We make arm prostheses and sell them through orthopaedic workshops, which fit them and look after them.
The workshops ask for a left adult myoelectric hand with a wrist and a forearm socket, for people who have lost the hand below the elbow.

1. We expect to sell 300 a year. Every forearm socket has its own wearer's shape.
2. The thumb must grip against the finger pads and against the side of the index finger. Against the pads of index and middle finger we need 70 N, 78 mm from the knuckles.
3. Closing the hand, or changing between the two grips, takes no more than 0.6 s.
4. A grip must hold when the current fails, and a helper must be able to open it without power.
5. It carries 3 kg at the fingertips with the wrist locked.
6. The wrist turns without end. It bends at least 40 degrees back and 65 forward, stays put when straight and at both ends, and can be left loose.
7. The hand comes off the socket without tools, but one knock must not free it.
8. At most 185 mm from wrist joint to fingertip and 95 mm across the knuckles, fasteners included, so that our glove fits.
9. 746 g worn, with socket and battery.
10. It must suit what the workshops stock: the 50 mm wrist size, skin electrodes of 27 x 18 x 9.5 mm, an 11.1 V pack of three 18500 cells and a 5.5 x 2.1 mm charging plug.
11. The glove keeps dirt off the hand. Sweat in the socket must not reach the electronics.
12. It charges from a medical adaptor to IEC 60601-1 and must not move meanwhile.
13. Works cost at most 3,000 dollars, and tooling at most 10,000 dollars in all.
14. We and our suppliers can cast, forge, mould, print, turn, mill, cut sheet, wind springs, heat treat, plate and assemble electronics.

# The design

**What 70 N and 3 kg ask**

70 N at 78 mm is 5.5 N m at the knuckles. A finger root has room for a lever of about 11 mm, so closing takes a pull of about 500 N. At the fingertips, 160 mm from the wrist joint, 3 kg gives 29.4 x 0.16 = 4.7 N m of bending at the wrist. With the wrist locked in full flexion the same load stands 143 mm off the forearm's axis and tries to turn the wrist with 4.2 N m.

**One drive or one in each finger**

A motor in each finger would let every finger move alone. But index and middle finger each need 2.7 N m. A 10 mm gearmotor with 90 mN m peak, on a 24:1 worm of 38% efficiency, gives 0.8 N m. So one motor in the palm closes all the digits, and a gearmotor of that small size only swings the thumb.

**A flat motor and a short pull**

A motor driving a screw along the palm would stand on edge, and its 46 mm housing would set the depth of the hand. Lying flat, motor, gearbox and cap take 26 mm. The output then turns square to the fingers, and an eccentric makes the pull. With 5.2 mm of eccentricity, running from 25 to 135 degrees, it draws a yoke plate 8.4 mm toward the wrist and turns the knuckles by 45 degrees. The pads meet just past 92 degrees of cam travel in the side grip and 97 in the opposed grip. The rest of the 110 degrees builds force.

**Is the torque there?**

Where the pads meet, the lever stands 10.3 mm off the pull, so the yoke needs 530 N. At the end of travel it needs 555 N.

- Yoke: 530 x 5.2 x sin 122° = 2.3 N m.
- Thumb link, at its limit of 360 N on a 5.8 mm crank: 2.1 N m.
- Friction of 0.1 on the cam's 9 mm radius and on the sliding block: 0.6 N m.

That makes 5.0 N m. The motor's peak of 110 mN m, through 100:1 at 47 to 48%, gives 5.2 N m, and the gearbox bears 6. The rated torque is only 2.6 N m, so the full grip is a short effort. The gearbox cannot be driven backwards, so it then holds without current, and no brake is needed. The thumb link tilts the output flange with 360 x 12.8 = 4.6 N m and the yoke, at its limit of 900 N, adds 1.9; its bearing takes 10.

For a helper, a 2.5 mm hexagon key goes through a seal in the cap into the rotor shaft. About thirty turns open the hand.

**Two fingers work, two follow**

Index and middle finger hang on stiff links. An object may rest on one finger alone, so either link must bear the whole pull. The controller caps the yoke at 900 N, which puts 900 / (2.5 x 5.4) = 67 MPa into a link's small eye. It lets the cam have 900 x 5.2 x the sine of its angle, or 4.0 N m at 122 degrees, and beyond that only what the strain gauge in the thumb shows the thumb to take. The self-locking gearbox leaves the load on for as long as the grip lasts, and a plastic link would creep. The links are therefore hard anodised 7075.

Ring and little finger are pulled through springs of 5 N/mm, which give when these fingers touch first. At most they pull 5 x 8.4 = 42 N beyond their initial tension, about 6 N at the pad.

Each finger is a PA12 core under silicone. Two 7075 tangs, bonded into the core and reaching 32 mm past the knuckle, carry the grip's moment past the printed root.

**A thumb for two grips**

The cam also closes the thumb, through a ball-ended link. Inside the thumb, a worm on a fixed 24-tooth wheel swings it by 24 degrees between the grips. The lead angle is 4.9 degrees, so the worm locks itself. A peg meets the end of a slot in either grip and takes the load off the teeth. The wheel sits on a tolerance ring that slips at 1.4 N m, or 18 N across the pad, before a tooth suffers. A strain gauge stops the main drive at 70 N.

**A wrist set by the other hand**

A powered wrist would need another drive for 4.2 N m. The palm's motor and gearbox weigh 98 g, and neither the mass nor the cost leaves room for a second set. The wearer sets this wrist with the other hand.

For rotation, eight sprung balls click into a plate with 24 holes. At 39 N each, on a slope of 0.75 and a 21.5 mm radius, they hold 5.0 N m without friction. Friction should bring that to about 6.7.

For bending, a sprung tooth wedges without play into one of four slots: 45 degrees back, straight, 35 and 75 forward. The centring spring adds up to 1.1 N m, so the tooth sees 5.8 N m on a 10 mm radius, or 580 N, and bends to about 300 MPa. That calls for hardened steel. A catch keeps the tooth out when the wearer wants a loose wrist, and the spring brings the hand back toward straight.

**On and off the arm**

Two latch slides hook into the coupling's groove, and either alone holds the hand. Each is pushed by its own flush tongue in the socket wall, on opposite sides. It takes a pinch to free the hand, and one knock moves only one slide.

**Making 300 a year with little tooling**

A casting die for the palm frame would eat most of the tooling money, so the frame, rocker, yoke, links and thumb bracket are milled from 7075. Their inside corners have radii a cutter can follow. Most pins and the two large wrist rings are turned. Levers, tangs, latch slides and the lock plate are flat, so a laser can cut them. The sockets and finger cores are sintered PA12, which needs no mould; the sockets change shape with each wearer. Only the silicone needs moulds. Index, middle and ring finger are alike, so three moulds cover all five digits.

Motors, gearboxes, bearings, rod ends, electrodes, battery and coaxial connector are bought.

**Wires across a bending wrist**

A four-contact coaxial connector on the rotation axis lets the wrist turn without end. The thumb's lead loops over the back of the wrist through a small plug, and the main motor's feed passes on the little finger's side. Both have slack for full flexion. A plugged-in adaptor switches off the supply to both drives.

**Building and servicing**

Fingers, rotor, rocker and thumb are built apart. The palm frame takes the rocker first, then gearbox, control board and motor from above. Posts, yoke, cam and thumb go on from below, and the fingers from the front. The palm joins the wrist body with one pivot, and the hand plugs into the finished socket last. The yoke pins can be punched out. Changing the control board means pulling out the bonded rotor and stator, which is slow work.

**Check against the brief**

- Grip of 70 N: to be tested; 5.2 N m stands against 5.0, a thin margin, and the 5.0 leaves out the glove's resistance. If the gloved hand falls short, it needs a stronger motor; the gearbox bears 6. The side grip is weaker, at an estimated 60 N.
- Speed: to be tested from an open hand, missed from a closed one. Unloaded at 11.1 V, closing takes about 0.5 s and the thumb's swing 0.45 s. The thumb swings only while the hand is open, so a change out of a closed grip takes longer than 0.6 s. The controller must therefore start the swing as soon as the pads part, which isn't in the model yet. If that is still too slow, we need the buyer's word, before any hand is sold, that the 0.6 s may count from an open hand.
- Holding and opening without power: provided for; the gearbox's self-locking is to be tested.
- 3 kg: to be tested. The rotation detent is the weak spot: if it slips, the load could swing down on someone. Six balls would hold only 3.8 N m without friction against 4.2, so there are eight. With springs that reach only 35 N, they hold 8 x 35 x 0.75 x 21.5 = 4.5 N m without friction, which the test must confirm; the wrist turns harder by hand for it. The hand's own weight adds to the 4.2; its moment must be worked out before release, and stiffer detent springs fitted if it uses up the margin.
- Wrist: range met, counted from where the open fingers run nearly in line with the forearm (the palm frame then stands 41 degrees back), with 45 degrees back against 40, 75 forward against 65, a locking slot when straight and at both ends, endless rotation and a loose setting; that the wedge stays seated under load is to be tested.
- Release: no tools, met; two opposed tongues guard against a knock, which is to be tested.
- Size: met, at 165 mm against 185 and 84 mm against 95, pin heads included.
- Mass: missed. The pieces add up to an estimated 858 g against 746. Metal in the load path is the price of a grip that stays on. The excess of 112 g outweighs motor and gearbox together, so the buyer must be asked before release whether 858 g will do.
- Stocked parts: met, with a 50 mm wrist ring, electrodes of 27 x 18 x 9.5 mm, an 11.1 V pack of three 18500 cells and a 5.5 x 2.1 mm charging socket.
- Sweat: electrodes bedded in silicone adhesive; to be tested. Apart from the seal on the motor cap, the hand's mechanism has none and relies on the glove.
- Charging: a plugged-in adaptor cuts the supply to both drives; to be tested, with the adaptor's standard.
- Cost and tooling: not costed; both must be reckoned up against 3,000 and 10,000 dollars before release. The hand-set wrist, three like fingers, laser-cut plates and printed plastics serve them.

design.py (build123d, millimetres) builds the pieces and their assembly, and ends with product, the parts list, where each made piece names the folder of its shop programs. Its other words: bodies: what moves as one, the first standing still; joins: how the copies of a body hold; joints: a tree, each at 0 in the pose drawn; after: joints that move first; holds_by: the pair that keeps a setting, or hand, or load; stops: copies that meet at the end of a range; loops: pins that close a linkage; couples: gears, screws, belts and cables; followers: pushed along until they touch; springs: their two ends; order: each copy with the way it comes from, and how far; show: about six seconds of the product at work; stands: false if it is held, hung or bolted down; mounted: what a wall, door or bench holds; comes_out: pulls right out; along: threaded on before the wire is fixed; limbs: a latch, tab or flap that bends as part of its piece; yearly: how many are made in a year; spec: the ratings, loads, sizes and flows of such a product; turn: leaves its place by turning; drives: what moves each axis; tools: tool points with their payload; unit: two parts of one bought reducer or screw; harnesses: wires and cables with their ends, holds and runs, cut to length. Part 1 of 4:

FILE: design.py
"""Left myoelectric hand with one palm drive, a thumb that swings on a worm, a locking wrist and its forearm socket."""
import functools
import math
from bisect import bisect
from collections import namedtuple
from itertools import accumulate

from build123d import *


# A drilled hole. how: "drill", "flat" (flat floor), "sink" (countersunk), "ream", "tap", "sunk tap", "blind ream" or "blind tap".
Bore = namedtuple("Bore", "at along d depth how")
# A turned piece along z: steps (diameter, from, to) outside and inside, the chamfer on its edges, and the rise of a 35 degree cone at its first end.
Turned = namedtuple("Turned", "outside inside edge cone", defaults=((), 0.3, 0))
PX, NX, PY, NY, PZ, NZ = (1, 0, 0), (-1, 0, 0), (0, 1, 0), (0, -1, 0), (0, 0, 1), (0, 0, -1)


def polar(radius, angle, centre=(0, 0)):
    return centre[0] + radius * math.cos(math.radians(angle)), centre[1] + radius * math.sin(math.radians(angle))


# ---------------------------------------------------------------- fits and threads
RUN, PRESS, BOND, LEAD_IN, BEVEL = 0.04, 0.03, 0.05, 0.3, 0.4
TIGHT = 0.02  # undersize of a reamer for a bought pin or bush
GRIND = 0.1  # stock on a face that is ground
K5 = 0.005  # oversize of a shaft in a ball bearing, ISO 286
SINTER_GAP = 0.2  # play at each face of a sintered piece
PITCH = {1.6: 0.35, 2: 0.4, 2.5: 0.45, 3: 0.5, 4: 0.7}  # ISO 261, coarse
CLEAR = {2: 2.2, 2.5: 2.7, 3: 3.2}  # ISO 273, fine
WASHERS = {2: (5, CLEAR[2], 0.3), 2.5: (6, CLEAR[2.5], 0.5), 3: (7, CLEAR[3], 0.5)}  # ISO 7089: outside, bore, thickness
SINK = 2.24  # ISO 10642 head, in diameters

# ---------------------------------------------------------------- pose
HINGE_HEIGHT, ARM_DROP, PALM_RISE = 28.2, 41, 45
WRIST_STRAIGHT, WRIST_TRAVEL, CAM_TRAVEL, THUMB_SWING = 45, 120, 110, 24
KNUCKLE_TRAVEL, THUMB_TRAVEL = 45, 45.6
SIDE_PINCH, TRIPOD_PINCH = 92, 97  # the pads meet just past these cam angles; the rest of the travel bends the digits and builds the force
ARM = Pos(0, 0, HINGE_HEIGHT) * Rot(0, ARM_DROP, 0)  # from the wrist hinge: x along the forearm, z out of its back
PALM = Pos(0, 0, HINGE_HEIGHT) * Rot(0, -PALM_RISE, 0)  # x toward the knuckles, y toward the little finger

# ---------------------------------------------------------------- forearm socket
SOCKET_MOUTH, SOCKET_BRIM, SOCKET_WALL = -29, -208, 1.4  # length and wall
LIMB_Z, BRIM, BRIM_LENGTH, BULKHEAD, LINER_WALL = -12, (44.5, 39.5), 10, (-160, -10, 43.4, 37.5), 1.5
SOCKET_RINGS = [(SOCKET_BRIM, LIMB_Z, *BRIM), (-190, LIMB_Z, *BRIM), BULKHEAD, (-128, -6.5, 35.5, 33.5), (-107, -3.5, 31.5, 31), (-85, -2, 29, 29),
                (-55, -0.5, 27.5, 27.5), (-42, 0, 26.7, 26.7), (SOCKET_MOUTH, 0, 26.5, 26.5)]  # x, centre, half width, half height
# The limb's cavity is oval, 65 x 68 at the electrodes. Its wings pass the elbow's condyles, 71 across, and close to 58 above them.
LINER_RINGS = [(-270, 30, 38), (-263, 30.5, 38), (-248, 37, 38.5), (-228, 37, 38.5), (SOCKET_BRIM, 36, 37.3), (-195, 35.2, 36.3), (-168, 33, 34.3), (-138, 28, 30)]
LINER_TIP, LINER_DOME, POST_R = LINER_RINGS[-1][0], 16, 6
TRIM_LINE = [(-211, 45), (-213, 20), (-239, 13), (-265, 21), (-265, 0), (-247, -16), (-235, -45)]  # low in front for the elbow's bend
TRIM_RADII = (13, 16, 8, 10, 16)
FLARE_R, FLARE_ANGLE, FLARE_T = 6, 80, 1.7  # all along the trim line the wall rolls away from the skin and ends in a round lip
SOCKET_ROWS = [(x, -w, w, z - h, z + h, 2) for x, z, w, h in SOCKET_RINGS]
LINER_ROWS = [(x, -w, w, LIMB_Z - h, LIMB_Z + h, 2) for x, w, h in LINER_RINGS]
BRIM_SCREW_X, BRIM_SCREW_ANGLES = SOCKET_BRIM + 6, (30, 150, 210, 330)
ELECTRODE, ELECTRODE_X, ELECTRODE_Y, ELECTRODE_SEAT = (27, 9.5, 18), -181, 31, 36.5
# Two opposed tongues of the wall free the hand when they are pinched together. They lie flush, each with a dent for a fingertip.
RELEASE_ANGLES, TONGUE_X, TONGUE_W, TONGUE_SLIT, TONGUE_R, TONGUE_SWING = (90, 270), (-63, -41.2), 9, 0.8, 27.2, 4.7
DENT_X, DENT_R, DENT_FLOOR = -44.8, 12, 26.45
CELL_D, BATTERY_FRONT, BATTERY_LENGTH, BATTERY_Z, BATTERY_PAD = 18.6, -73, 51, -3, 2  # three 18500 cells
FOAM_T, CRADLE_WALL, CRADLE_LENGTH, CRADLE_LIP = 1, 1.1, 28, 3  # both foams are squeezed by a third
PANEL_X, PANEL_Y, PANEL_Z, PANEL, PANEL_WALL = -132, 30, -6.5, (16, 33), 2
SWITCH_Z, SWITCH_CUTOUT, JACK_Z, JACK_D = PANEL_Z + 7.5, (8.8, 13.4), PANEL_Z - 8.5, 8

# ---------------------------------------------------------------- wrist coupling
RING_D, RING_BACK, RING_FRONT = 50, -41, -26.1  # 50 mm lamination ring
RING_BORE, JOURNAL_D, JOURNAL_PLAY, LINER_SEAT = 37, 35, 0.06, RING_BACK + 0.9  # pressed in, the liner leaves half of that play
RING_SCREW_X, RING_SCREW_R, RING_SCREW_ANGLES = (RING_BACK + SOCKET_MOUTH) / 2, 26.3, (45, 75, 255, 285)
BODY_BACK, BODY_FRONT, BODY_R, BODY_HALF, BODY_FLAT = -20.5, -12.5, 22, 19, 19.5
# Detent plate, balls and springs stay in the socket ring behind a tabbed thrust washer, so that nothing turns against the spiral ring.
# The coupling plugs in, keys into the plate by six flats, and is latched at its tail.
RECESS_D, SPIRAL_GROOVE, SPIRAL_W, SPIRAL_T = 48, (49.6, -27.9, -27), 3, 0.8
THRUST_T, THRUST_BORE, TAB_D, TAB_PLACES = 0.38, 39.6, 3, [polar(23.5, a) for a in (-40, 40)]
THRUST_FACE = SPIRAL_GROOVE[2] - SPIRAL_T
TAB_NOTCH_D, TAB_FLOOR = TAB_D + 0.3, THRUST_FACE - THRUST_T - 0.2
DETENT_R, DETENTS, BALL_D, DIMPLE_D, DETENT_FLOOR, DETENT_PLATE_T = 21.5, 24, 4, 2.4, RING_BACK + 0.8, 1.2  # a greased 37 degree ramp
DETENT_FACE = THRUST_FACE - THRUST_T - DETENT_PLATE_T
RING_FACE, BALL_X = DETENT_FACE - 0.1, DETENT_FACE - math.sqrt(BALL_D ** 2 - DIMPLE_D ** 2) / 2
DETENT_WIRE, DETENT_COIL_D = 0.75, 3.9
BALL_SEAT = BALL_X - math.sqrt(BALL_D ** 2 - (DETENT_COIL_D - 2 * DETENT_WIRE) ** 2) / 2  # the ball lies in the spring's end coil
DETENT_SPRING = dict(wire=DETENT_WIRE, outer=DETENT_COIL_D, active_coils=6, free_length=9.9, fitted_length=round(BALL_SEAT - DETENT_FLOOR, 2))
DETENT_PLACES = [polar(DETENT_R, a) for a in (30, 90, 135, 150, 210, 270, 315, 330)]  # clear of screws and latch springs
COUPLING_D, COUPLING_FACE, SHOULDER_D, SHOULDER_FACE = RECESS_D - 0.4, SPIRAL_GROOVE[2] + 0.3, 43, THRUST_FACE + 0.05  # the shoulder bears on the thrust washer
COLLAR_D, COLLAR_FLATS, COLLAR_PLAY = 38.2, 35.1, 0.2  # the flats have a running fit, the rounds this play
# Two like slides lie in one plane. Each hooks into the coupling's groove opposite its own tongue, and either alone holds the hand.
LATCH_T, LATCH_TRAVEL, LATCH_BORE, LATCH_R, TANG_END, TANG_W = 1.21, 1.7, 35.6, 20.1, 24.7, 6
LATCH_GROOVE, JOURNAL_END, LATCH_HEEL, HEEL_R = (31.8, RING_BACK - 1.35, RING_BACK + 0.15), -45.5, (-19.6, 6), 1.6
LATCH_LUG, LATCH_SEAT, LATCH_SPRING_Y, NOTCH_W, NOTCH_DEPTH = (3, 6), -4.5, 21.7, 3.4, 1.1
LATCH_X = RING_BACK - LATCH_T / 2
LATCH_SPRING = dict(wire=0.35, outer=3, active_coils=6, free_length=9.6, fitted_length=LATCH_LUG[0] - LATCH_SEAT)
COAX_D, COAX_PIN_D, COAX_FRONT, FLOAT_RING = 12, 6, -33.5, (29.4, -39, -36)
# The wrist board floats sideways between a shoulder and a spiral ring, which drive the coaxial socket home and pull it off.
WRIST_BOARD_D, BOARD_BORE, BOARD_SHOULDER, BOARD_GROOVE, BOARD_RING = 27.2, 28, -32.4, (29.2, -34.2, -33.5), (25.2, 0.6)  # ring: bore, thickness
COUPLING_HOLLOW = (30.6, -31.3, -28.15)
SOCKET_BOARD_X, SOCKET_BOARD_D, SOCKET_BOARD_FLATS, SOCKET_BOARD_T, CARRIER_WALL = -49, 49.4, 47.2, 1.6, 0.9  # the flats clear the tongues
SOCKET_BOARD_SCREWS = [polar(22, a) for a in (60, 120, 240, 300)]
COUPLING_SCREWS, COUPLING_SEAT = [(y, z) for y in (-9, 9) for z in (-12, 12)], BODY_FRONT - 2.6
DOWEL_D, COUPLING_DOWELS = 2.5, [(0, -15), (-15, 11)]
LOOP_Y, FEED_Z, CHANNEL_W, CHANNEL_FLOOR, GRIP_LENGTH = 3.5, -6.5, 4.6, -15.7, 4  # wire ways
WIRE_HOLES = [(LOOP_Y, -FEED_Z), (0, FEED_Z)]  # to the thumb and to the palm
SOCKET_RING = Turned([(RING_D, RING_BACK, SOCKET_MOUTH), (52, SOCKET_MOUTH, RING_FRONT)],
                     [(JOURNAL_D + 0.4, RING_BACK, LINER_SEAT), (RING_BORE, LINER_SEAT, RING_FACE), (RECESS_D, RING_FACE, RING_FRONT)])
JOURNAL_LINER = Turned([(RING_BORE + PRESS, LINER_SEAT, RING_FACE - 0.1)], [(JOURNAL_D, LINER_SEAT, RING_FACE - 0.1)], 0.15)
RING_POCKETS = [polar(21.7, a) for a in (0, 15, 105, 165, 180, 195, 225, 345)]  # they save weight
SOCKET_RING_HOLES = [*(Bore((*p, RING_FACE), NZ, BALL_D + 0.1, RING_FACE - DETENT_FLOOR, "flat") for p in DETENT_PLACES),
                     *(Bore((*p, RING_FACE), NZ, 4.5, 9.5, "flat") for p in RING_POCKETS),
                     *(Bore((*p, RING_BACK), PZ, 2, 5.2, "blind tap") for p in SOCKET_BOARD_SCREWS)]
RING_SCREW_HOLES = [Bore((*polar(RING_D / 2, a), RING_SCREW_X), (*polar(-1, a), 0), 3, (RING_D - RING_BORE) / 2 + 0.2, "sunk tap") for a in RING_SCREW_ANGLES]
COUPLING = Turned([(JOURNAL_D - JOURNAL_PLAY, JOURNAL_END, DETENT_FACE), (COLLAR_D, DETENT_FACE, SHOULDER_FACE), (SHOULDER_D, SHOULDER_FACE, COUPLING_FACE),
                   (COUPLING_D, COUPLING_FACE, -24.5), (46, -24.5, -22.5), (2 * BODY_R - 1, -22.5, BODY_BACK)],
                  [(FLOAT_RING[0], JOURNAL_END, FLOAT_RING[2]), (BOARD_BORE, FLOAT_RING[2], BOARD_SHOULDER), (25, BOARD_SHOULDER, BODY_BACK - 1.3)],
                  0.4, 1.6)  # its closed front backs the lock plate
COUPLING_POCKETS, POCKET_R, POCKET_W, POCKET_DEPTH = [(18, 34), (72, 108), (160, 214), (326, 342)], 16.1, 5, 6  # from and to, in degrees; they save weight
COUPLING_HOLES = [*(Bore((*p, BODY_BACK), NZ, 2.5, 5.3, "blind tap") for p in COUPLING_SCREWS),
                  *(Bore((*p, BODY_BACK), NZ, DOWEL_D + 0.05, 3.2, "flat") for p in COUPLING_DOWELS),
                  *(Bore((*polar(POCKET_R, a), BODY_BACK), NZ, POCKET_W, POCKET_DEPTH, "flat") for a in (252, 288)),
                  *(Bore((*p, BODY_BACK), NZ, CHANNEL_W, BODY_BACK - COUPLING.inside[-1][2], "drill") for p in WIRE_HOLES)]

# ---------------------------------------------------------------- flexion wrist
BARREL_R, BARREL_HALF, LUG_INSIDE, PIVOT_D = 11, 14.4, 14.5, 6
CHEEK_R, CHEEK_BACK, CHEEK_T, SPIGOT_D, DISH_D, DISH_DEPTH = 10, -18.8, 2, 18.5, 10, 0.6
CHEEK_FACE, CHEEK_SCREWS, PIVOT_END = -BODY_HALF - CHEEK_T, [(-15.8, -5.8), (-15.8, 5.8)], -18.5
COIL_R, COIL_WIRE, COIL_TURNS, COIL_PITCH, COIL_FLOOR, COIL_ROOM_D, COIL_LEG = 6.4, 2.2, 7, 2.55, 5.8, 15.5, 4  # 15 Nmm a degree
LEG_BEND_R, COIL_PRELOAD = 3.3, WRIST_STRAIGHT  # slack at the straight wrist; 75 degrees of flexion give 1240 MPa inside the coil
KNEE_DEPTH, KNEE_SWING_Y = 1.3, -10.5  # rooms for the bends of its legs
LEG_R, LEG_LAG = math.hypot(COIL_R, LEG_BEND_R), math.degrees(math.atan(LEG_BEND_R / COIL_R))
COIL_ANGLE = 360 * COIL_TURNS - 2 * LEG_LAG
COIL_LENGTH = COIL_PITCH * COIL_ANGLE / 360
LEG_LENGTH = (COIL_FLOOR + LUG_INSIDE - COIL_LENGTH) / 2 + COIL_LEG - LEG_BEND_R
# A sleeve in the rocker is the spring's arbor, and holds a bush close to each lug.
WRIST_BUSH_D, WRIST_BUSH_LENGTH, ARBOR_D = 8, 4, 9.5  # ISO 3547
WRIST_BUSH, BUSH_Y = Turned([(WRIST_BUSH_D, 0, WRIST_BUSH_LENGTH)], [(PIVOT_D, 0, WRIST_BUSH_LENGTH)], 0.15), BARREL_HALF - WRIST_BUSH_LENGTH
WRIST_SLEEVE = Turned([(ARBOR_D + PRESS, -BARREL_HALF, BARREL_HALF)],
                      [(WRIST_BUSH_D - TIGHT, -BARREL_HALF, -BUSH_Y), (7, -BUSH_Y, BUSH_Y), (WRIST_BUSH_D - TIGHT, BUSH_Y, BARREL_HALF)], 0.2)
LOCK_SLOT, LOCK_TRAVEL, LOCK_PLAY = 2.8, 4.5, 0.15
LOCK_T = LOCK_SLOT - RUN
# The spring wedges the tooth into its slot, so it has no play there; it locks itself, and has some travel left for wear.
WEDGE_ANGLE, WEDGE_START, WEDGE_ROOT, WEDGE_RESERVE = 4, -8.8, BODY_FRONT + 0.3, 0.4
LOCK_ANGLES, RELIEF_INSET = (0, WRIST_STRAIGHT, 80, WRIST_TRAVEL), 7  # from full extension
TOOTH_Y, TOOTH_TIP, SLOT_FLOOR, RELIEF_Y, SLOT_Y = (-9.8, -5.8), 8.9, 8.6, -9.9, -5.3
GROOVE_FLOOR, LOCK_SEAT, STEM_X, STEM_W, BUTTON_Y, BUTTON_D, PIP_D, PIP_LENGTH = -15, 6.3, -16.6, 2.9, 17, 6, 3.6, 2
BUTTON_LENGTH = BODY_HALF + LOCK_TRAVEL - 0.1 - BUTTON_Y  # pressed, its shoulder lies just under the catch
LOCK_SPRING = dict(wire=0.6, outer=5.6, active_coils=6, free_length=14.1, fitted_length=round(BUTTON_Y - LOCK_SEAT, 2))
CATCH_AT, CATCH_ARMS, CATCH_R, CATCH_T, CATCH_SWING, CATCH_SQUEEZE = (-9, 6.5), (-9, 8.2), 2, 1.52, 18, 0.8  # keeps the lock open for the flexible mode
CATCH_PIN = CATCH_T + CATCH_SQUEEZE
HOOD_Y, HOOD_SCREW, TUNNEL_X = (-7, 9), (-16.5, -3.5), -17.3
HOOD_SIDE = [(-20.4, BODY_FLAT), (-8.5, BODY_FLAT), (-9.5, 28.5), (-16, 31.5), (-22.2, 24.5), (-20.4, 22)]
SCALLOPS, SCALLOP_R, SCALLOP_DEPTH = [(y, z) for y in (-15.8, 15.8) for z in (-16.6, 16.6)], 3.8, 2.6  # in the wrist body's four front corners
BODY_POCKETS = [(-8, 6.3), (-2.6, 9.4), (-7, -6.3), (-4.9, -15.8), (4.9, -15.8)]  # they save weight
WRIST_BODY_HOLES = [*(Bore((BODY_BACK, *p), PX, CLEAR[2.5], COUPLING_SEAT - BODY_BACK, "drill") for p in COUPLING_SCREWS),
                    *(Bore((BODY_FRONT, *p), NX, 5, BODY_FRONT - COUPLING_SEAT, "flat") for p in COUPLING_SCREWS),
                    Bore((CATCH_AT[0], BODY_HALF, CATCH_AT[1]), NY, 3, BODY_HALF - LUG_INSIDE, "tap"),
                    *(Bore((BODY_BACK, *p), PX, DOWEL_D - TIGHT, 3, "blind ream") for p in COUPLING_DOWELS),
                    *(Bore((x, -BODY_HALF, z), PY, 2, 4.8, "blind tap") for x, z in CHEEK_SCREWS),
                    Bore((0, -BODY_HALF, 0), PY, SPIGOT_D, BODY_HALF - LUG_INSIDE, "ream"),
                    Bore((0, BODY_HALF, 0), NY, PIVOT_D, BODY_HALF - LUG_INSIDE, "ream"),
                    Bore((*HOOD_SCREW, BODY_FLAT), NZ, 2, 4.8, "blind tap"),
                    *(Bore((BODY_BACK, *p), PX, POCKET_W, POCKET_DEPTH, "flat") for p in BODY_POCKETS)]
CHEEK_HOLES = [*(Bore((x, CHEEK_FACE, z), PY, 2, CHEEK_T, "sink") for x, z in CHEEK_SCREWS),
               Bore((0, CHEEK_FACE + DISH_DEPTH, 0), PY, CLEAR[3], PIVOT_END - CHEEK_FACE - DISH_DEPTH, "drill"),
               Bore((LEG_R, -LUG_INSIDE, 0), NY, COIL_WIRE + 0.2, COIL_LEG + 0.5, "flat"),
               *(Bore((x, -LUG_INSIDE, z), NY, 3.5, COIL_LEG + 0.5, "flat") for x, z in (polar(6.1, a) for a in range(60, 360, 60)))]  # the last five save weight
PIVOT_LENGTH = BODY_HALF - PIVOT_END
WRIST_PIVOT = Turned([(9, -2, 0), (PIVOT_D - RUN, 0, PIVOT_LENGTH)])
WRIST_PIVOT_HOLES = [Bore((0, 0, PIVOT_LENGTH), NZ, 3, 7, "blind tap"), Bore((0, 0, PIVOT_LENGTH), NZ, 2.4, PIVOT_LENGTH + 2, "drill")]  # hollow

# ---------------------------------------------------------------- palm frame
MOTOR, POT_R, POT_BORE = (40, 3), 23, 42
PALM_FACE, POT_FLOOR, POT_RIM, CAP_TOP = -14.5, -13, 5.5, 9.5
HEEL_END, HEEL_SOLE, HEEL_TOP, NECK_X = 9.2, -3, 2, 15.5
HEEL_SCREWS, HEEL_DOWEL = [(12.3, y) for y in (-10, 0, 10)], (12.6, 5)
CAP_D, CAP_FLANGE_D, CAP_FLANGE_T, EAR_R, EAR_CIRCLE = 42, 44.4, 1, 3, 23.7
CAP_SCREWS = [polar(EAR_CIRCLE, a, MOTOR) for a in (232, 337, 112)]
BLOCK_X, BLOCK_Y = (26.5, 32), -20
WEB_TOP, WEB_END, SLOT_X, LUG_R = -1.2, 67, 70, 3.9
WEB_POCKETS, WEB_SKIN = [((65.4, 5), (64, 13.6), 3), ((64, -9.4), (64.6, -13), 3.5)], 2  # two ends and radius; they save weight
KNUCKLE_Z, FORK_HALF, PIN_D = -8, 7.2, 4
KNUCKLES = {"index": (85.5, -12), "middle": (85.5, 8), "ring": (73.7, 28.8), "little": (56.5, 47.8)}  # places across the palm
FRAME_NEAR, FRAME_FAR = -22, 19.6
KNUCKLE_SEAT = FRAME_FAR - 1.4  # the long knuckle pin bears in all three lugs; its screw is sunk clear of the ring finger
PAD_X, PAD_Y, PAD_TOP, WINDOW = (25, 50), 31, -4.5, (14, 5.6)
BOSS_TOP, BRACKET_SCREW = -8.5, (52, -12)
OUTRIGGER_SCREWS, OUTRIGGER_DOWELS = ([(x, KNUCKLE_Z) for x in places] for places in ((28.5, 40), (33.2, 47.2)))
GEARBOX_SCREWS = [polar(18.5, a, MOTOR) for a in (67.5, 112.5, 247.5, 292.5)]
# All its fixing holes lie in the gearbox's rim. That leaves the gears a layer 6 high and 32 across: 400 N on the ring gears at 6 Nm.
GEARBOX_PILOT, GEARBOX_TOP, RATIO = 28, -6, 100
GUIDES, GUIDE_PILOT = [(18.3, -6.5), (64.5, -2), (36.5, 27.5)], 1.2
FRAME_HOLES = [*(Bore((*p, HEEL_TOP), NZ, CLEAR[3], HEEL_TOP - HEEL_SOLE, "drill") for p in HEEL_SCREWS),
               Bore((*HEEL_DOWEL, HEEL_TOP), NZ, DOWEL_D + 0.05, HEEL_TOP - HEEL_SOLE, "drill"),
               *(Bore((*p, POT_RIM), NZ, 2, 4.8, "blind tap") for p in CAP_SCREWS),
               *(Bore((*p, PALM_FACE), PZ, CLEAR[3], POT_FLOOR - PALM_FACE, "drill") for p in GEARBOX_SCREWS),
               *(Bore((*p, PALM_FACE), PZ, *hole) for p in GUIDES for hole in ((PIN_D, GUIDE_PILOT, "flat"), (2.5, 6.2, "blind tap"))),
               *(Bore((x, PAD_Y, z), NY, 2.5, 4.8, "blind tap") for x, z in OUTRIGGER_SCREWS),
               *(Bore((x, PAD_Y, z), NY, DOWEL_D - TIGHT, 3, "blind ream") for x, z in OUTRIGGER_DOWELS),
               Bore((BRACKET_SCREW[0], MOTOR[1] - POT_R, BRACKET_SCREW[1]), PY, 3, 7, "tap"),
               Bore((KNUCKLES["index"][0], FRAME_NEAR, KNUCKLE_Z), PY, PIN_D, KNUCKLE_SEAT - FRAME_NEAR, "ream"),
               Bore((KNUCKLES["middle"][0], FRAME_FAR, KNUCKLE_Z), NY, 5, FRAME_FAR - KNUCKLE_SEAT, "flat"),
               Bore((KNUCKLES["ring"][0], FRAME_FAR, KNUCKLE_Z), NY, 3, 4.4, "tap")]
LEG_AT, FIRST_SLOT = polar(LEG_R, -ARM_DROP - PALM_RISE), 180 - ARM_DROP - PALM_RISE  # in the rocker: the spring's leg, the slot of full extension
ROCKER_HOLES = [*(Bore((*p, HEEL_SOLE), NZ, 3, 8, "blind tap") for p in HEEL_SCREWS),
                Bore((*HEEL_DOWEL, HEEL_SOLE), NZ, DOWEL_D - TIGHT, 3, "blind ream"),
                Bore((0, BARREL_HALF, 0), NY, ARBOR_D, BARREL_HALF - COIL_FLOOR, "ream"),
                Bore((LEG_AT[0], COIL_FLOOR + KNEE_DEPTH, LEG_AT[1]), PY, COIL_WIRE + 0.2, COIL_LEG + 0.5 - KNEE_DEPTH, "flat")]
KNEE_HOLE = Bore((LEG_AT[0], -BARREL_HALF, LEG_AT[1]), PY, 4, BARREL_HALF + COIL_FLOOR + KNEE_DEPTH, "flat")
ROCKER_POCKETS = [*(Bore((x, BARREL_HALF, z), NY, 3.5, 7.4, "flat") for x, z in (polar(8, a) for a in (-45, *range(40, 245, 34)))),
                  Bore((7, BARREL_HALF, -10.8), NY, 4.5, 22, "flat")]  # they save weight

# ---------------------------------------------------------------- main motor
FLANGE_TOP, BOARD_Z, BOARD_T, CONTROL_BOARD_D, HUB_D, STATOR_BORE, HUB_TOP = -5, -4.5, 1, 41, 10.5, 9.5, 5.5
STATOR_D, STACK, WINDING, MAGNET_RING, DISC_Z = 33, (1, 5.2), 1.1, (33.6, 38.5), (6.7, 7.3, 8.2)
MAGNET_END = STACK[0] - WINDING  # the magnets overhang the stack toward the Hall sensors
BOARD_SEAT_D, CONTROL_BOARD_BORE, VOLTS = 21.5, HUB_D + 0.5, 11.1
BOARD_SCREWS, BOARD_BOSS_R = [polar(18, a) for a in range(45, 360, 90)], 2.1
PHASE_PINS = [polar(17.2, a) for a in (-30, 30, 60)]
SHAFT_D, SHAFT_END, BEARING_SEAT, BEARING_683 = 3, -8.5, -5.2, (3, 4.3, 7, 3)  # bore, parting of the rings, outside, width
MOTOR_FLANGE = Turned([(POT_BORE - RUN, GEARBOX_TOP, BOARD_Z), (HUB_D, BOARD_Z, STACK[0]), (STATOR_BORE - RUN, STACK[0], HUB_TOP)],
                      [(6, GEARBOX_TOP, BEARING_SEAT), (BEARING_683[2] + 0.02, BEARING_SEAT, HUB_TOP)])  # the bearings slide in with retaining compound
MOTOR_FLANGE_HOLES = [Bore((*p, BOARD_Z), NZ, CLEAR[2], BOARD_Z - GEARBOX_TOP, "drill") for p in BOARD_SCREWS]
SPACER_Z = (BEARING_SEAT + BEARING_683[3], HUB_TOP - BEARING_683[3])
BEARING_SPACER = Turned([(4.2, *SPACER_Z)], [(SHAFT_D + 0.1, *SPACER_Z)], 0.1)  # between the inner rings
# Release without power: a 2.5 hexagon key goes through the seal on the cap into the shaft. Four turns slacken a full grip, thirty open the hand.
SHAFT_HEAD_D, RELEASE_HOLE_D, SEAL_D, SEAL_SEAT_D, SEAL_T = 5, 3.5, 8, 8.5, 0.2
ROTOR_SHAFT = Turned([(SHAFT_D + K5, SHAFT_END, HUB_TOP), (4.2, HUB_TOP, HUB_TOP + 0.3), (SHAFT_HEAD_D + PRESS, HUB_TOP + 0.3, DISC_Z[2])], edge=0.2)
SHAFT_FLAT = 1  # from the axis
ROTOR_DISC = Turned([(8, HUB_TOP + 0.3, DISC_Z[0]), (MAGNET_RING[0] - BOND, *DISC_Z[:2]), (MAGNET_RING[1], *DISC_Z[1:])], [(SHAFT_HEAD_D, HUB_TOP + 0.3, DISC_Z[2])], 0.2)
ROTOR_DISC_HOLES = [Bore((*polar(10.5, a), DISC_Z[2]), NZ, 7, DISC_Z[2] - DISC_Z[0], "drill") for a in range(0, 360, 60)]
CAP_RIM, CAP_SPIGOT = POT_RIM + CAP_FLANGE_T, POT_RIM - 0.8
MOTOR_CAP = Turned([(POT_BORE - 0.1, CAP_SPIGOT, POT_RIM), (2 * (EAR_CIRCLE + EAR_R), POT_RIM, CAP_RIM), (CAP_D, CAP_RIM, CAP_TOP)], [(CAP_D - 2, CAP_SPIGOT, CAP_TOP - 0.8)], 0.8)
CAP_HOLES = [Bore((x - MOTOR[0], y - MOTOR[1], POT_RIM), PZ, CLEAR[2], CAP_FLANGE_T, "drill") for x, y in CAP_SCREWS]

# ---------------------------------------------------------------- cam and yoke
OUTPUT_FACE, OUTPUT_D, OUTPUT_T, OUTPUT_CIRCLE, OUTPUT_DEPTH = -16.3, 22, 4.2, 7, 3.7  # the gearbox's flange runs in its own four-point bearing
YOKE_TOP, YOKE_T, LINK_LENGTH, LINK_W, LINK_ROOM, YOKE_PIN_D = -16.4, 4, 22, 6, 6.2, 2.5
LINK_EYES, LINK_SHANK = (4.4, 3.6), 5
LINK_WINDOW = (14, 3.4)  # through the shank from edge to edge; it saves weight
YOKE_BOTTOM, YOKE_Z = YOKE_TOP - YOKE_T, YOKE_TOP - YOKE_T / 2
ECCENTRICITY, CAM_OPEN, CAM_D, CAM_BLOCK, CAM_BLOCK_R = 5.2, 25, 18, 21, 6.5
ECCENTRIC = polar(ECCENTRICITY, CAM_OPEN)
STROKE = ECCENTRIC[0] - polar(ECCENTRICITY, CAM_OPEN + CAM_TRAVEL)[0]
CAM_FACE, CRANK_T, CRANK_PIN = YOKE_BOTTOM - 0.7, 4.2, polar(5.8, -70)
CAM_SCREWS, CAM_DOWELS = [(0, 0), polar(OUTPUT_CIRCLE, CAM_OPEN)], [polar(OUTPUT_CIRCLE, CAM_OPEN + a) for a in (-45, 45)]
STUD_D, STUD_THREAD, EYE_R = 4, 4, 4
CAM = Turned([(CAM_D + 2, CAM_FACE, YOKE_BOTTOM - 0.05), (CAM_D - RUN, YOKE_BOTTOM - 0.05, OUTPUT_FACE)])  # about the eccentric's centre
CAM_HOLES = [Bore((x - ECCENTRIC[0], y - ECCENTRIC[1], CAM_FACE), PZ, d, OUTPUT_FACE - CAM_FACE, how)
             for places, d, how in ((CAM_SCREWS, CLEAR[3], "drill"), (CAM_DOWELS, 3 - TIGHT, "ream")) for x, y in places]
CRANK_HOLES = [Bore((*p, CAM_FACE - CRANK_T), PZ, d, CRANK_T, how)
               for places, d, how in ((CAM_SCREWS, 3, "sink"), ([CRANK_PIN], STUD_D, "tap"), (CAM_DOWELS, 3 + TIGHT, "ream")) for p in places]
GUIDE_WASHER = Turned([(7.5, 0, 1.85)], [(4.1, 0, 1.85)], 0.2)
GUIDE_LENGTH = PALM_FACE - YOKE_BOTTOM + 0.05
# A guide post is clamped on its foot, clear of the rocker, and its spigot takes the shear. The yoke slides between the foot and a washer.
GUIDE_FOOT_D, GUIDE_FOOT_T, GUIDE_SPIGOT = 5.8, PALM_FACE - YOKE_TOP - 0.05, GUIDE_PILOT - 0.2
GUIDE_POST = Turned([(PIN_D - RUN, -GUIDE_SPIGOT, 0), (GUIDE_FOOT_D, 0, GUIDE_FOOT_T), (PIN_D - RUN, GUIDE_FOOT_T, GUIDE_LENGTH)], [(2.6, -GUIDE_SPIGOT, GUIDE_LENGTH)], 0.1)

# ---------------------------------------------------------------- fingers: from the knuckle, x level toward the tip
LEVER_ARM, LEVER_ANGLE = 11, -26.5
LINK_PIN, ROOT_HALF, PLATE_T, BUSH_D, CAP_END, SKIN = polar(LEVER_ARM, LEVER_ANGLE), 5.5, 1.52, 5.5, 17.4, 0.9
ARCH, ARCH_R = (-0.7, -16.4), 22
ROOT_SIDE = [(-8.5, 0.5), (-4.5, -3.5), (1, -8), (9, -9.5), (CAP_END, -8), (CAP_END, 9.5), (-2, 7), (-8.5, 4.2)]
Finger = namedtuple("Finger", "rows tip spine key")  # rows: x, half width, underside, back; spine: the underside of the core; key: the middle of its tunnel
FINGER = Finger([(-11, 6.8, -8, 6.5), (-5, 8, -9, 10.5), (6, 8.5, -10, 11.3), (18, 8.5, -9.5, 12.4), (26, 8.5, -9.3, 14), (35, 8.4, -6.3, 15.2),
                 (43, 8.2, -3.8, 13.6), (52, 8.1, -6.6, 10.7), (64, 7.9, -8, 8), (70, 7.8, -10.7, 6.3), (78, 7.5, -14, 1.2), (91.5, 6.5, -15, -2.5)], 7,
                [(CAP_END, -12), (24, -12), (21, -4), (19.5, 1), (34, 4.8), (37, 0), (36, -12), (49, -12), (46, -1), (44, 3.2), (56, 1.3), (68, -1.2),
                 (71, -5.5), (79, -6), (86, -8), (86, 20), (CAP_END, 20)], (41, 1))
LITTLE = Finger([(-11, 6.8, -8, 6.5), (-5, 7.8, -9, 10.3), (6, 8, -9.5, 11.3), (18, 8, -8, 12.5), (25, 7.8, -7, 14), (32, 7.6, -3.8, 15.5),
                 (39, 7.4, -0.8, 15), (47, 7.2, -1.8, 13.5), (57, 7, -1.2, 12), (64, 6.8, -3.3, 9.5), (76, 6, -3.5, 7)], 6,
                [(CAP_END, -12), (23, -12), (20.5, -3), (19.5, 1), (30.5, 6.5), (33, 3), (32, -12), (43, -12), (41, 3), (39.5, 7.5), (48, 7), (55, 6),
                 (57, 1.5), (62, 1.5), (71, 2.5), (71, 20), (CAP_END, 20)], (39.5, 4.5))
# Two tangs, pressed onto the bush and reamed for the link pin, carry the grip's moment 30 into the core, in whose slits they are bedded in epoxy.
FINGER_TANG = [(-8.4, 2.6), (-8.4, 0.3), (-4.4, -3.7), (10.8, -9), (14.4, -5.6), (18.1, 2.2), (32, 8.8), (31.3, 11.7)]
FINGER_TANG_T, FINGER_TANG_Y, FINGER_TANG_RISE, EPOXY = 1.21, 3.2, 13, 0.15
STACK_HALF = ROOT_HALF + PLATE_T
LEVER_HOLES, TANG_HOLES = ([Bore((0, 0, t), NZ, BUSH_D, t, "ream"), Bore((*LINK_PIN, t), NZ, PIN_D, t, "ream")] for t in (PLATE_T, FINGER_TANG_T))
KNUCKLE_BUSH = Turned([(BUSH_D + PRESS, 0.05 - FORK_HALF, FORK_HALF - 0.05)], [(PIN_D, 0.05 - FORK_HALF, FORK_HALF - 0.05)], 0.15)
HEAD_D, HEAD_T, KEY_AF, KEY_DEPTH = 6.3, 1.8, 2.5, 1.2
LINK_PIN_SHAPE = Turned([(5.6, -HEAD_T, 0), (PIN_D - RUN, 0, 2 * STACK_HALF)])
LINK_PIN_HOLES = [Bore((0, 0, 2 * STACK_HALF), NZ, 2.5, 5, "blind tap")]
LONG_PIN, SHORT_PIN, PIN_THREAD, PIN_RELIEF = KNUCKLE_SEAT - FRAME_NEAR, 19, 4.3, 1.1
LONG_PIN_SHAPE = Turned([(HEAD_D, -HEAD_T, 0), (PIN_D - RUN, 0, LONG_PIN)])
LONG_PIN_HOLES = [Bore((0, 0, LONG_PIN), NZ, 2.5, 5, "blind tap")]
OUTRIGGER_FOOT, OUTRIGGER_END, OUTRIGGER_BRIDGE, TIE_EYE = PAD_Y + 4, 58, (43, 47.4), (PAD_X[0] + 3, -3.5)
BACK_STOP, BACK_STOP_Z, BACK_STOP_HALF = 5.8, (-5.5, -1.5), 5  # behind the knuckles of ring and little finger
RING_LUG, LITTLE_LUG = ((KNUCKLES[f][1] + FORK_HALF + 0.1, y) for f, y in (("ring", FRAME_FAR + SHORT_PIN), ("little", OUTRIGGER_END)))
LITTLE_CHEEK = KNUCKLES["little"][1] - FORK_HALF - 0.1
OUTRIGGER_HOLES = [*(Bore((KNUCKLES[f][0], y1, KNUCKLE_Z), NY, PIN_D, y1 - y0, "ream") for f, (y0, y1) in (("ring", RING_LUG), ("little", LITTLE_LUG))),
                   Bore((KNUCKLES["little"][0], LITTLE_CHEEK, KNUCKLE_Z), NY, PIN_D, LITTLE_CHEEK - OUTRIGGER_END + SHORT_PIN, "flat"),
                   Bore((KNUCKLES["little"][0], PAD_Y, KNUCKLE_Z), PY, 3, OUTRIGGER_END - SHORT_PIN - PAD_Y, "tap"),
                   *(Bore((x, PAD_Y, z), PY, CLEAR[2.5], OUTRIGGER_FOOT - PAD_Y, "drill") for x, z in OUTRIGGER_SCREWS),
                   Bore((OUTRIGGER_SCREWS[1][0], OUTRIGGER_FOOT + 2, KNUCKLE_Z), NY, 5, 2, "flat"),
                   *(Bore((x, PAD_Y, z), PY, DOWEL_D + 0.05, 3.2, "flat") for x, z in OUTRIGGER_DOWELS)]
LINK_REACH = polar(LEVER_ARM, LEVER_ANGLE - PALM_RISE)  # the link pin, in the palm's directions
YOKE_PINS = {name: (x + LINK_REACH[0] - LINK_LENGTH, y) for name, (x, y) in KNUCKLES.items()}
EYE_WIRE, EYE_SPACER, FINGER_COILS = 1, 2.5, 16  # 5 N/mm
ANCHOR_OFFSET = EYE_SPACER + EYE_WIRE / 2 + 0.05
SPRING_SPACER = Turned([(5.5, 0, EYE_SPACER)], [(PIN_D + 0.1, 0, EYE_SPACER)], 0.1)
ANCHOR_LENGTH = EYE_SPACER + EYE_WIRE + 0.1
YOKE_NEAR, YOKE_FAR = -18.5, 14.5  # both pin holes open into the guide slot between them, so a punch drives the pins out
YOKE_SHOULDER, SHOULDER_GAP = (58, 60), 0.5  # at the end of the stroke it stands clear of the thumb bracket's foot
YOKE_HOLES = [Bore((YOKE_PINS["index"][0], YOKE_NEAR, YOKE_Z), PY, YOKE_PIN_D - TIGHT, GUIDES[1][1] - YOKE_NEAR - 1.5, "ream"),
              Bore((YOKE_PINS["middle"][0], YOKE_FAR, YOKE_Z), NY, YOKE_PIN_D - TIGHT, YOKE_FAR - GUIDES[1][1] - 1.5, "ream"),
              *(Bore((YOKE_PINS[f][0], YOKE_PINS[f][1] - ANCHOR_OFFSET, YOKE_Z), NY, 2.5, PIN_THREAD + 0.8, "blind tap") for f in ("ring", "little"))]

# ---------------------------------------------------------------- thumb
WHEEL_AT, ROOT_YAW, WORM_DIP, DRUM_LEAN, THUMB_ROLL = (25.4, -39, -18.5), 43, 50, 13, 40
MODULE, WHEEL_TEETH, WORM_PITCH_D, WHEEL_W, BACKLASH = 0.6, 24, 7, 6, 0.03
CENTRES, WORM_LEAD, LEAD_ANGLE = (MODULE * WHEEL_TEETH + WORM_PITCH_D) / 2, math.pi * MODULE, math.degrees(math.atan(MODULE / WORM_PITCH_D))
ROOT = Pos(*WHEEL_AT) * Rot(0, 0, -ROOT_YAW)  # in the palm: x along the closing axis, y along the worm wheel's
DRUM = Rot(0, WORM_DIP + DRUM_LEAN, 0)  # in the root: x along the gear housing
WORM_LINE = Rot(0, -DRUM_LEAN, 0) * Pos(0, 0, -CENTRES)  # in the gear housing: x along worm and motor
DRUM_R, DRUM_Z, DRUM_HALF, DRUM_BACK, DRUM_FRONT = 13.7, -3, 7, -9.3, 9
WHEEL_ROOM_D, WHEEL_ROOM_HALF, WHEEL_SHAFT_D, WORM_ROOM_D, WORM_ROOM_END = 16, WHEEL_W / 2 + 0.05, 8, 8.5, -5
NOSE_D, NOSE_FLAT, NOSE_END, GEARMOTOR_D, GEARMOTOR_X = 13, 5.9, 22, 10, (9.5, 36.5)
# A strain gauge on the nose's outer flat reads the thumb's own force, and stops the main drive at 70 N: 150 to 420 microstrain, by swing and opening.
# The thumb link then pulls 360 N at most, which tilts the gearbox's flange with 4.6 Nm.
GAUGE, GAUGE_X, GAUGE_LANDS = (5, 0.3, 4.8), 13, [(7.9, -7.7 + 0.9 * k) for k in range(4)]
HINGE_Y, CARRIER_X, CARRIER_FACE, CARRIER_R, FORK_T, FORK_R = 14, (-9.5, 6), 8.2, 5.5, 3.4, 4
LEVER_EYE, LEVER_FACE, BALL_RISE, PIVOT_BALL_D = (HINGE_Y, -14.1), -1.2, 3.8, 7.5
STOP_R, STOP_D, STOP_LENGTH, STOP_DEPTH, STOP_ANGLE = 7.5, 4, 3.2, 2.2, 195
STOP_ARC = 8  # the peg is this many degrees longer than wide, along the grip's force
FORK_X = (CARRIER_X[0] - 0.1 - FORK_T, CARRIER_X[1] + 0.1 + FORK_T)
FOOT_T, ARM_T, ARM_R, WASHER_SEAT_D, FORK_BACK = 2 * FORK_R, 4, 4.5, WASHERS[3][0] + 0.4, (20.6, 25.4)  # fork and foot are one plate; the gap is deeper where the lever swings
WRAP_T, WRAP_HALF, TIE_X, TIE_W, TIE_T, TIE_HEAD, TIE_HEAD_ANGLE = 1.1, 6.7, 5.4, 2.5, 1, (4.6, 3.6, 4.4), 240  # a 140 tie closes on 35; this bundle is 28
SADDLE_X, SADDLE_AT, SADDLE_W, LEAD_D = (-8, -4.5), (-9.8, 4.5), 5, 2.2
CAPACITOR, CAPACITOR_AT = (4.3, 7.3, 2), (6.8, 3)  # EIA 7343-20
BUS_LANDS = [(-2, 2 + 1.35 * k) for k in range(4)]
THUMB_BOARD, THUMB_BOARD_R, THUMB_BOARD_X, BOARD_PAD_T, THUMB_LANDS = (19, 18), 1.5, -0.3, 0.5, [(7.9, -3.7), (7.9, -2.3)]
ROD_END_R, ROD_END_W, ROD_END_NECK, ROD_END_THREAD, BALL_TOP, SLEEVE_D = 5.3, 2.8, 6, 6, 2.9, 9.5
THUMB_ROWS = [(DRUM_FRONT, 0, 9.3, -9.7, 8.1), (13, 0, 10, -10.7, 8.4), (22, 0, 9.8, -10, 8.4), (30, 0, 9, -8.9, 7.8), (43, 0.4, 8.4, -8.5, 8.8),
              (54, 1, 8, -8, 10.6), (64, 1.6, 7.6, -7, 11.3), (83.5, 2.2, 7, -5.7, 10.1)]  # x, middle, half thickness, lower edge, upper edge
PAD_ROWS = [(DRUM_FRONT, -4.5, 11.5, -11.8, 10.8, 2.8), (14, -4.5, 12, -12.1, 10.9, 2.8), (22, -4.5, 11.8, -11.4, 10.8, 2.8), (30, -4, 11, -10.2, 10.2, 2.8),
            (43, -3.4, 11, -9.9, 11.2, 2.8), (54, -3, 12.2, -9.6, 12.8, 3), (64, -2.5, 14.4, -8.6, 13.5, 3.6), (72, -2, 15.9, -7.2, 13.1, 4.2),
            (77, -1.6, 16.1, -6.1, 12.2, 4.5), (80.5, -1.2, 15.7, -4.5, 10.6, 4.5), (83, -0.8, 14.4, -3.1, 8.8, 4.5), (85.5, 0, 10, -0.9, 6, 3.5),
            (86.8, 2.5, 5, 1.4, 3.2, 2.5)]
THUMB_TIP, PAD_START = 11, 14.5
# In the opposed grip a flat on the pad's tip lies square to the pads of index and middle finger, and spans both. A boss of the body backs it
PINCH_AT, PINCH_WAY, PINCH_BOSS, PINCH_BOSS_D, PINCH_BOSS_LENGTH = (81, 8, 9.6), (0.76, -0.02, 0.65), (74.5, 2, 4), 12, 11
THUMB_FLAT = HINGE_Y - ROD_END_R - 0.7
NAIL_X, NAIL_Z, NAIL_W, NAIL_SLOPE, NAIL_YAW = (54.5, 79.5), 0.7, 12.2, 7, 6

CARRIER_HOLES = [Bore((0, CARRIER_FACE, 0), PY, WHEEL_SHAFT_D, HINGE_Y + CARRIER_R - CARRIER_FACE, "ream"),
                 Bore((CARRIER_X[1], HINGE_Y, 0), NX, PIN_D - TIGHT, CARRIER_X[1] - CARRIER_X[0], "ream"),
                 Bore((CARRIER_X[1], *LEVER_EYE), NX, STUD_D, CARRIER_X[1] - LEVER_FACE, "tap")]
WORM_THREAD, WORM_HUB, MOTOR_SHAFT_D = (-3.5, 3.5), (5.9, 9.2), 2
WORM_D, WORM_ROOT_D = WORM_PITCH_D + 2 * MODULE, WORM_PITCH_D - 2.5 * MODULE
WORM_SHOULDER = WORM_ROOM_END + WASHERS[3][2] + 0.1
WORM_NECK_D, WORM_HUB_D = 5.2, WORM_ROOM_D - RUN  # the hub is the worm's second journal
WORM = Turned([(3 - RUN, WORM_ROOM_END - 3, WORM_SHOULDER), (WORM_NECK_D, WORM_SHOULDER, WORM_THREAD[0]), (WORM_D, *WORM_THREAD),
               (WORM_NECK_D, WORM_THREAD[1], WORM_HUB[0]), (WORM_HUB_D, *WORM_HUB)], edge=0.2)
WORM_HOLES = [Bore((0, 0, WORM_HUB[1]), NZ, MOTOR_SHAFT_D + 0.03, 6, "blind ream"), Bore((WORM_ROOM_D / 2, 0, sum(WORM_HUB) / 2), NX, 2, WORM_ROOM_D / 2 - 0.1, "tap")]
WORM_BUSH = Turned([(5, 0, 3)], [(3, 0, 3)], 0.2)  # ISO 2795
# The wheel sits on its spindle on a tolerance ring. This slips at 1.4 Nm, 18 N across the pad and 160 MPa in a tooth; the next swing to a stop resets the thumb.
SLIP_RING, WHEEL_COLLAR = (7, -2.5, 2.5), -WHEEL_W / 2 - 0.8
WORM_WHEEL = Turned([(MODULE * (WHEEL_TEETH + 2), -WHEEL_W / 2, WHEEL_W / 2)], [(WHEEL_SHAFT_D, -WHEEL_W / 2, WHEEL_W / 2)], 0.2)
WHEEL_SPINDLE = Turned([(WHEEL_SHAFT_D - RUN, 0.2 - DRUM_HALF, WHEEL_COLLAR), (10, WHEEL_COLLAR, -WHEEL_W / 2), (WHEEL_SHAFT_D - RUN, -WHEEL_W / 2, SLIP_RING[1]),
                        SLIP_RING, (WHEEL_SHAFT_D - RUN, SLIP_RING[2], HINGE_Y + 3.8)], edge=0.2)
SPINDLE_HOLES = [Bore((0, 0, 0.2 - DRUM_HALF), PZ, 4.5, 16, "flat"), Bore((WHEEL_SHAFT_D / 2, 0, HINGE_Y), NX, PIN_D, WHEEL_SHAFT_D, "ream")]
WHEEL_COVER = Turned([(WHEEL_ROOM_D + PRESS, -DRUM_HALF, WHEEL_COLLAR - 0.05)], [(WHEEL_SHAFT_D, -DRUM_HALF, WHEEL_COLLAR - 0.05)])


def point(place, *xyz):
    return tuple((place * Pos(*xyz)).position)


def way(place, *xyz):
    return tuple((place * Pos(*xyz)).position - place.position)


def facing(at, along, x=None):
    """The place whose z axis points along."""
    return Plane(at, x_dir=x, z_dir=along).location


HOUSING_HOLES = [Bore((0, DRUM_HALF, 0), NY, WHEEL_SHAFT_D, DRUM_HALF - WHEEL_ROOM_HALF, "ream"),
                 Bore(point(WORM_LINE, GEARMOTOR_X[0], 0, 0), way(WORM_LINE, *NX), WORM_ROOM_D, GEARMOTOR_X[0] - WORM_ROOM_END, "flat"),
                 Bore(point(WORM_LINE, WORM_ROOM_END + 0.5, 0, 0), way(WORM_LINE, *NX), WORM_BUSH.outside[0][0] - TIGHT, 8, "ream")]
BRACKET_HOLES = [*(Bore((*p, PALM_FACE), NZ, CLEAR[3], FOOT_T, "drill") for p in GEARBOX_SCREWS[2:]),
                 Bore((MOTOR[0], -14.8, PALM_FACE), NZ, 5, FOOT_T, "drill"),  # it saves weight
                 Bore((BRACKET_SCREW[0], MOTOR[1] - POT_R - ARM_T, BRACKET_SCREW[1]), PY, CLEAR[3], ARM_T, "drill"),
                 Bore(point(ROOT, FORK_X[1], HINGE_Y, 0), way(ROOT, *NX), PIN_D + 0.03, FORK_X[1] - FORK_X[0], "ream")]
CRANK_BALL = Vector(MOTOR[0] + CRANK_PIN[0], MOTOR[1] + CRANK_PIN[1], CAM_FACE - CRANK_T - BALL_RISE)
LEVER_BALL = Vector(point(ROOT, LEVER_FACE - BALL_RISE, *LEVER_EYE))
SLEEVE_LENGTH = (CRANK_BALL - LEVER_BALL).length - 2 * ROD_END_NECK
LINK_SLEEVE = Turned([(SLEEVE_D, 0, SLEEVE_LENGTH - 5), (6, SLEEVE_LENGTH - 5, SLEEVE_LENGTH)], edge=0.8)
LINK_SLEEVE_HOLES = [Bore((0, 0, SLEEVE_LENGTH), NZ, 3, SLEEVE_LENGTH, "tap")]


# ================================================================ features that many pieces share
def plan(z):
    return Plane.XY.offset(z)


def side(y):
    """For sketches in x and z; a negative extrusion runs toward +y."""
    return Plane.XZ.offset(-y)


def across(x):
    return Plane.YZ.offset(x)


def span(x, y, mode=Mode.ADD):
    """A rectangle between two x and two y."""
    with Locations((sum(x) / 2, sum(y) / 2)):
        Rectangle(abs(x[1] - x[0]), abs(y[1] - y[0]), mode=mode)


def discs(radius, *centres, mode=Mode.ADD):
    with Locations(*centres):
        Circle(radius, mode=mode)


def bar(a, ra, b, rb, mode=Mode.ADD):
    """Two circles and what lies between their tangents."""
    heading = math.degrees(math.atan2(b[1] - a[1], b[0] - a[0]))
    flank = math.degrees(math.acos((ra - rb) / math.dist(a, b)))
    Polygon(polar(ra, heading + flank, a), polar(ra, heading - flank, a), polar(rb, heading - flank, b), polar(rb, heading + flank, b), align=None, mode=mode)
    discs(ra, a, mode=mode)
    discs(rb, b, mode=mode)


def corners(sketch, inside):
    """The inside or the outside corners of a sketch; tangent points are neither."""
    face = sketch.faces()[0]
    filled = lambda v: sum(face.is_inside((*polar(0.05, 15 * k + 4, (v.X, v.Y)), 0)) for k in range(24))
    return [v for v in sketch.vertices() if (filled(v) > 13 if inside else filled(v) < 11)]


def rod(at, along, d, length, mode=Mode.ADD):
    add(Solid.make_cylinder(d / 2, length, Plane(at, z_dir=along)), mode=mode)


def pilot(hole):
    """Diameter and depth of the drill that goes before a tap or a reamer."""
    if "tap" in hole.how:
        return round(hole.d - PITCH[hole.d], 2), hole.depth + 2 * PITCH[hole.d]
    return round(hole.d - 0.2, 1), hole.depth + 0.6


def mouth(hole):
    """Radius of a hole's countersink or lead-in."""
    return hole.d / 2 * {"sink": SINK, "sunk tap": 1.6}.get(hole.how, 1) + LEAD_IN * ("ream" in hole.how)


def drill(holes):
    for hole in holes:
        rod(hole.at, hole.along, CLEAR[hole.d] if hole.how == "sink" else hole.d, hole.depth, Mode.SUBTRACT)
        if "blind" in hole.how:
            rod(hole.at, hole.along, *pilot(hole), Mode.SUBTRACT)
        if (rim := mouth(hole)) > hole.d / 2:
            add(Solid.make_cone(rim, hole.d / 2 - 0.2, rim - hole.d / 2 + 0.2, Plane(hole.at, z_dir=hole.along)), mode=Mode.SUBTRACT)


def contour(steps, edge, sense, cone=0):
    """Points (radius, z) along turned steps, with their proud edges chamfered. sense: 1 outside, -1 in a bore."""
    points = []
    for k, (d, z0, z1) in enumerate(steps):
        for z, other, toward in ((z0, k - 1, 1), (z1, k + 1, -1)):
            drop = sense * (d - steps[other][0]) / 2 if 0 <= other < len(steps) else 2 * edge
            c = min(edge, drop / 2, (z1 - z0) / 4)
            points += [(d / 2 - sense * c, z), (d / 2, z + toward * c)][::toward] if c > 0 else [(d / 2, z)]
    if cone:
        d, z, _ = steps[0]
        points[:2] = (d / 2 - cone, z), (d / 2, z + cone / math.tan(math.radians(35)))
    return points


def turn(shape, mode=Mode.ADD):
    outer = contour(shape.outside, shape.edge, 1, shape.cone)
    inner = contour(shape.inside, min(shape.edge, LEAD_IN), -1)
    if not inner:
        inner = [(0, outer[0][1]), (0, outer[-1][1])]
    elif (floor := shape.inside[-1][2]) < outer[-1][1]:
        inner = [*inner[:-2], (shape.inside[-1][0] / 2, floor), (0, floor), (0, outer[-1][1])]
    with BuildSketch(Plane.XZ, mode=Mode.PRIVATE) as half:
        Polygon(*outer, *inner[::-1], align=None)
    revolve(half.sketch, Axis.Z, mode=mode)


def key_socket(z, along, af, depth):
    with BuildSketch(Plane((0, 0, z), x_dir=PX, z_dir=along), mode=Mode.PRIVATE) as hexagon:
        RegularPolygon(af / 2, 6, major_radius=False)
    extrude(hexagon.sketch, depth, dir=along, mode=Mode.SUBTRACT)


def turned(shape, holes=()):
    with BuildPart() as piece:
        turn(shape)
        drill(holes)
    return piece.part


def section(x, y0, y1, z0, z1, n):
    """The outline across x. n: 2 is an ellipse, 3 is full."""
    y, z, edges = (y0 + y1) / 2, (z0 + z1) / 2, []
    for high in (z1 - z, z0 - z):
        turns = [k * math.pi / 400 for k in range(401)]
        rise = [math.sin(t) ** (2 / n) if 0 < k < 400 else 0 for k, t in enumerate(turns)]
        fine = [Vector(x, y + (y1 - y) * math.copysign(abs(math.cos(t)) ** (2 / n), math.cos(t)), z + high * r) for t, r in zip(turns, rise)]
        run = [0, *accumulate((b - a).length for a, b in zip(fine, fine[1:]))]
        spots = [(bisect(run, s := run[-1] * k / 12) - 1, s) for k in range(1, 12)]
        points = [fine[0], *(fine[i] + (fine[i + 1] - fine[i]) * ((s - run[i]) / (run[i + 1] - run[i])) for i, s in spots), fine[-1]]
        ways = [Vector(0, 0, math.copysign(run[-1] / 12, sense * high)) for sense in (1, -1)]
        edges.append(Edge.make_spline(points, ways, parameters=list(range(13)), scale=False))
    return Wire(edges)


def even(rows, count):
    """Rows at even steps, on curves that pass through the given ones without overshooting them."""
    steps = [math.hypot(b[0] - a[0], max(abs(v - u) for u, v in zip(a[1:5], b[1:5]))) for a, b in zip(rows, rows[1:])]
    rates = [[(v - u) / h for u, v in zip(a, b)] for a, b, h in zip(rows, rows[1:], steps)]
    slopes = [rates[0], *([2 * p * q / (p + q) if p * q > 0 else 0 for p, q in zip(a, b)] for a, b in zip(rates, rates[1:])), rates[-1]]
    out = []
    for i in range(count):
        s, k = i * sum(steps) / (count - 1), 0
        while k < len(steps) - 1 and s > steps[k]:
            s, k = s - steps[k], k + 1
        t, h = s / steps[k], steps[k]
        out.append([(1 + 2 * t) * (1 - t) ** 2 * a + t * (1 - t) ** 2 * h * p + t * t * (3 - 2 * t) * b + t * t * (t - 1) * h * q
                    for a, b, p, q in zip(rows[k], rows[k + 1], slopes[k], slopes[k + 1])])
    return out


def body(rows, wall=0.0, dome=0.0, count=20):
    """A smooth solid along x through rows (x, y0, y1, z0, z1, n), shrunk by wall; dome closes its last end over that length."""
    slope = lambda k, i: (rows[min(k + 1, len(rows) - 1)][i] - rows[max(k - 1, 0)][i]) / (rows[min(k + 1, len(rows) - 1)][0] - rows[max(k - 1, 0)][0])
    laid = [[r[0], *(r[i] + wall * math.hypot(1, slope(k, i)) * (1 if i % 2 else -1) for i in range(1, 5)), r[5]] for k, r in enumerate(rows)]
    laid[0][0] -= wall
    laid[-1][0] += -wall if dome else wall
    if dome:
        x, y0, y1, z0, z1, n = laid.pop()
        y, z = (y0 + y1) / 2, (z0 + z1) / 2
        laid += [(x - (dome - wall) * (1 - math.sqrt(1 - f * f)), y + (y0 - y) * f, y + (y1 - y) * f, z + (z0 - z) * f, z + (z1 - z) * f, n)
                 for f in (1, 0.97, 0.93, 0.87, 0.8, 0.7, 0.6, 0.5, 0.4, 0.3, 0.2, 0.12)]
    return Solid.make_loft([section(*r) for r in even(laid, count)])


# ================================================================ forearm socket
def battery_outline(grow):
    with BuildSketch(mode=Mode.PRIVATE) as outline:
        RegularPolygon(CELL_D / math.sqrt(3), 3, rotation=270)
        offset(amount=CELL_D / 2 + grow)
    return outline.sketch


def brim_places():
    """On the outside of the shell, and square to it."""
    return [facing((BRIM_SCREW_X, BRIM[0] * c, LIMB_Z + BRIM[1] * s), (0, BRIM[1] * c, BRIM[0] * s)) for c, s in (polar(1, a) for a in BRIM_SCREW_ANGLES)]
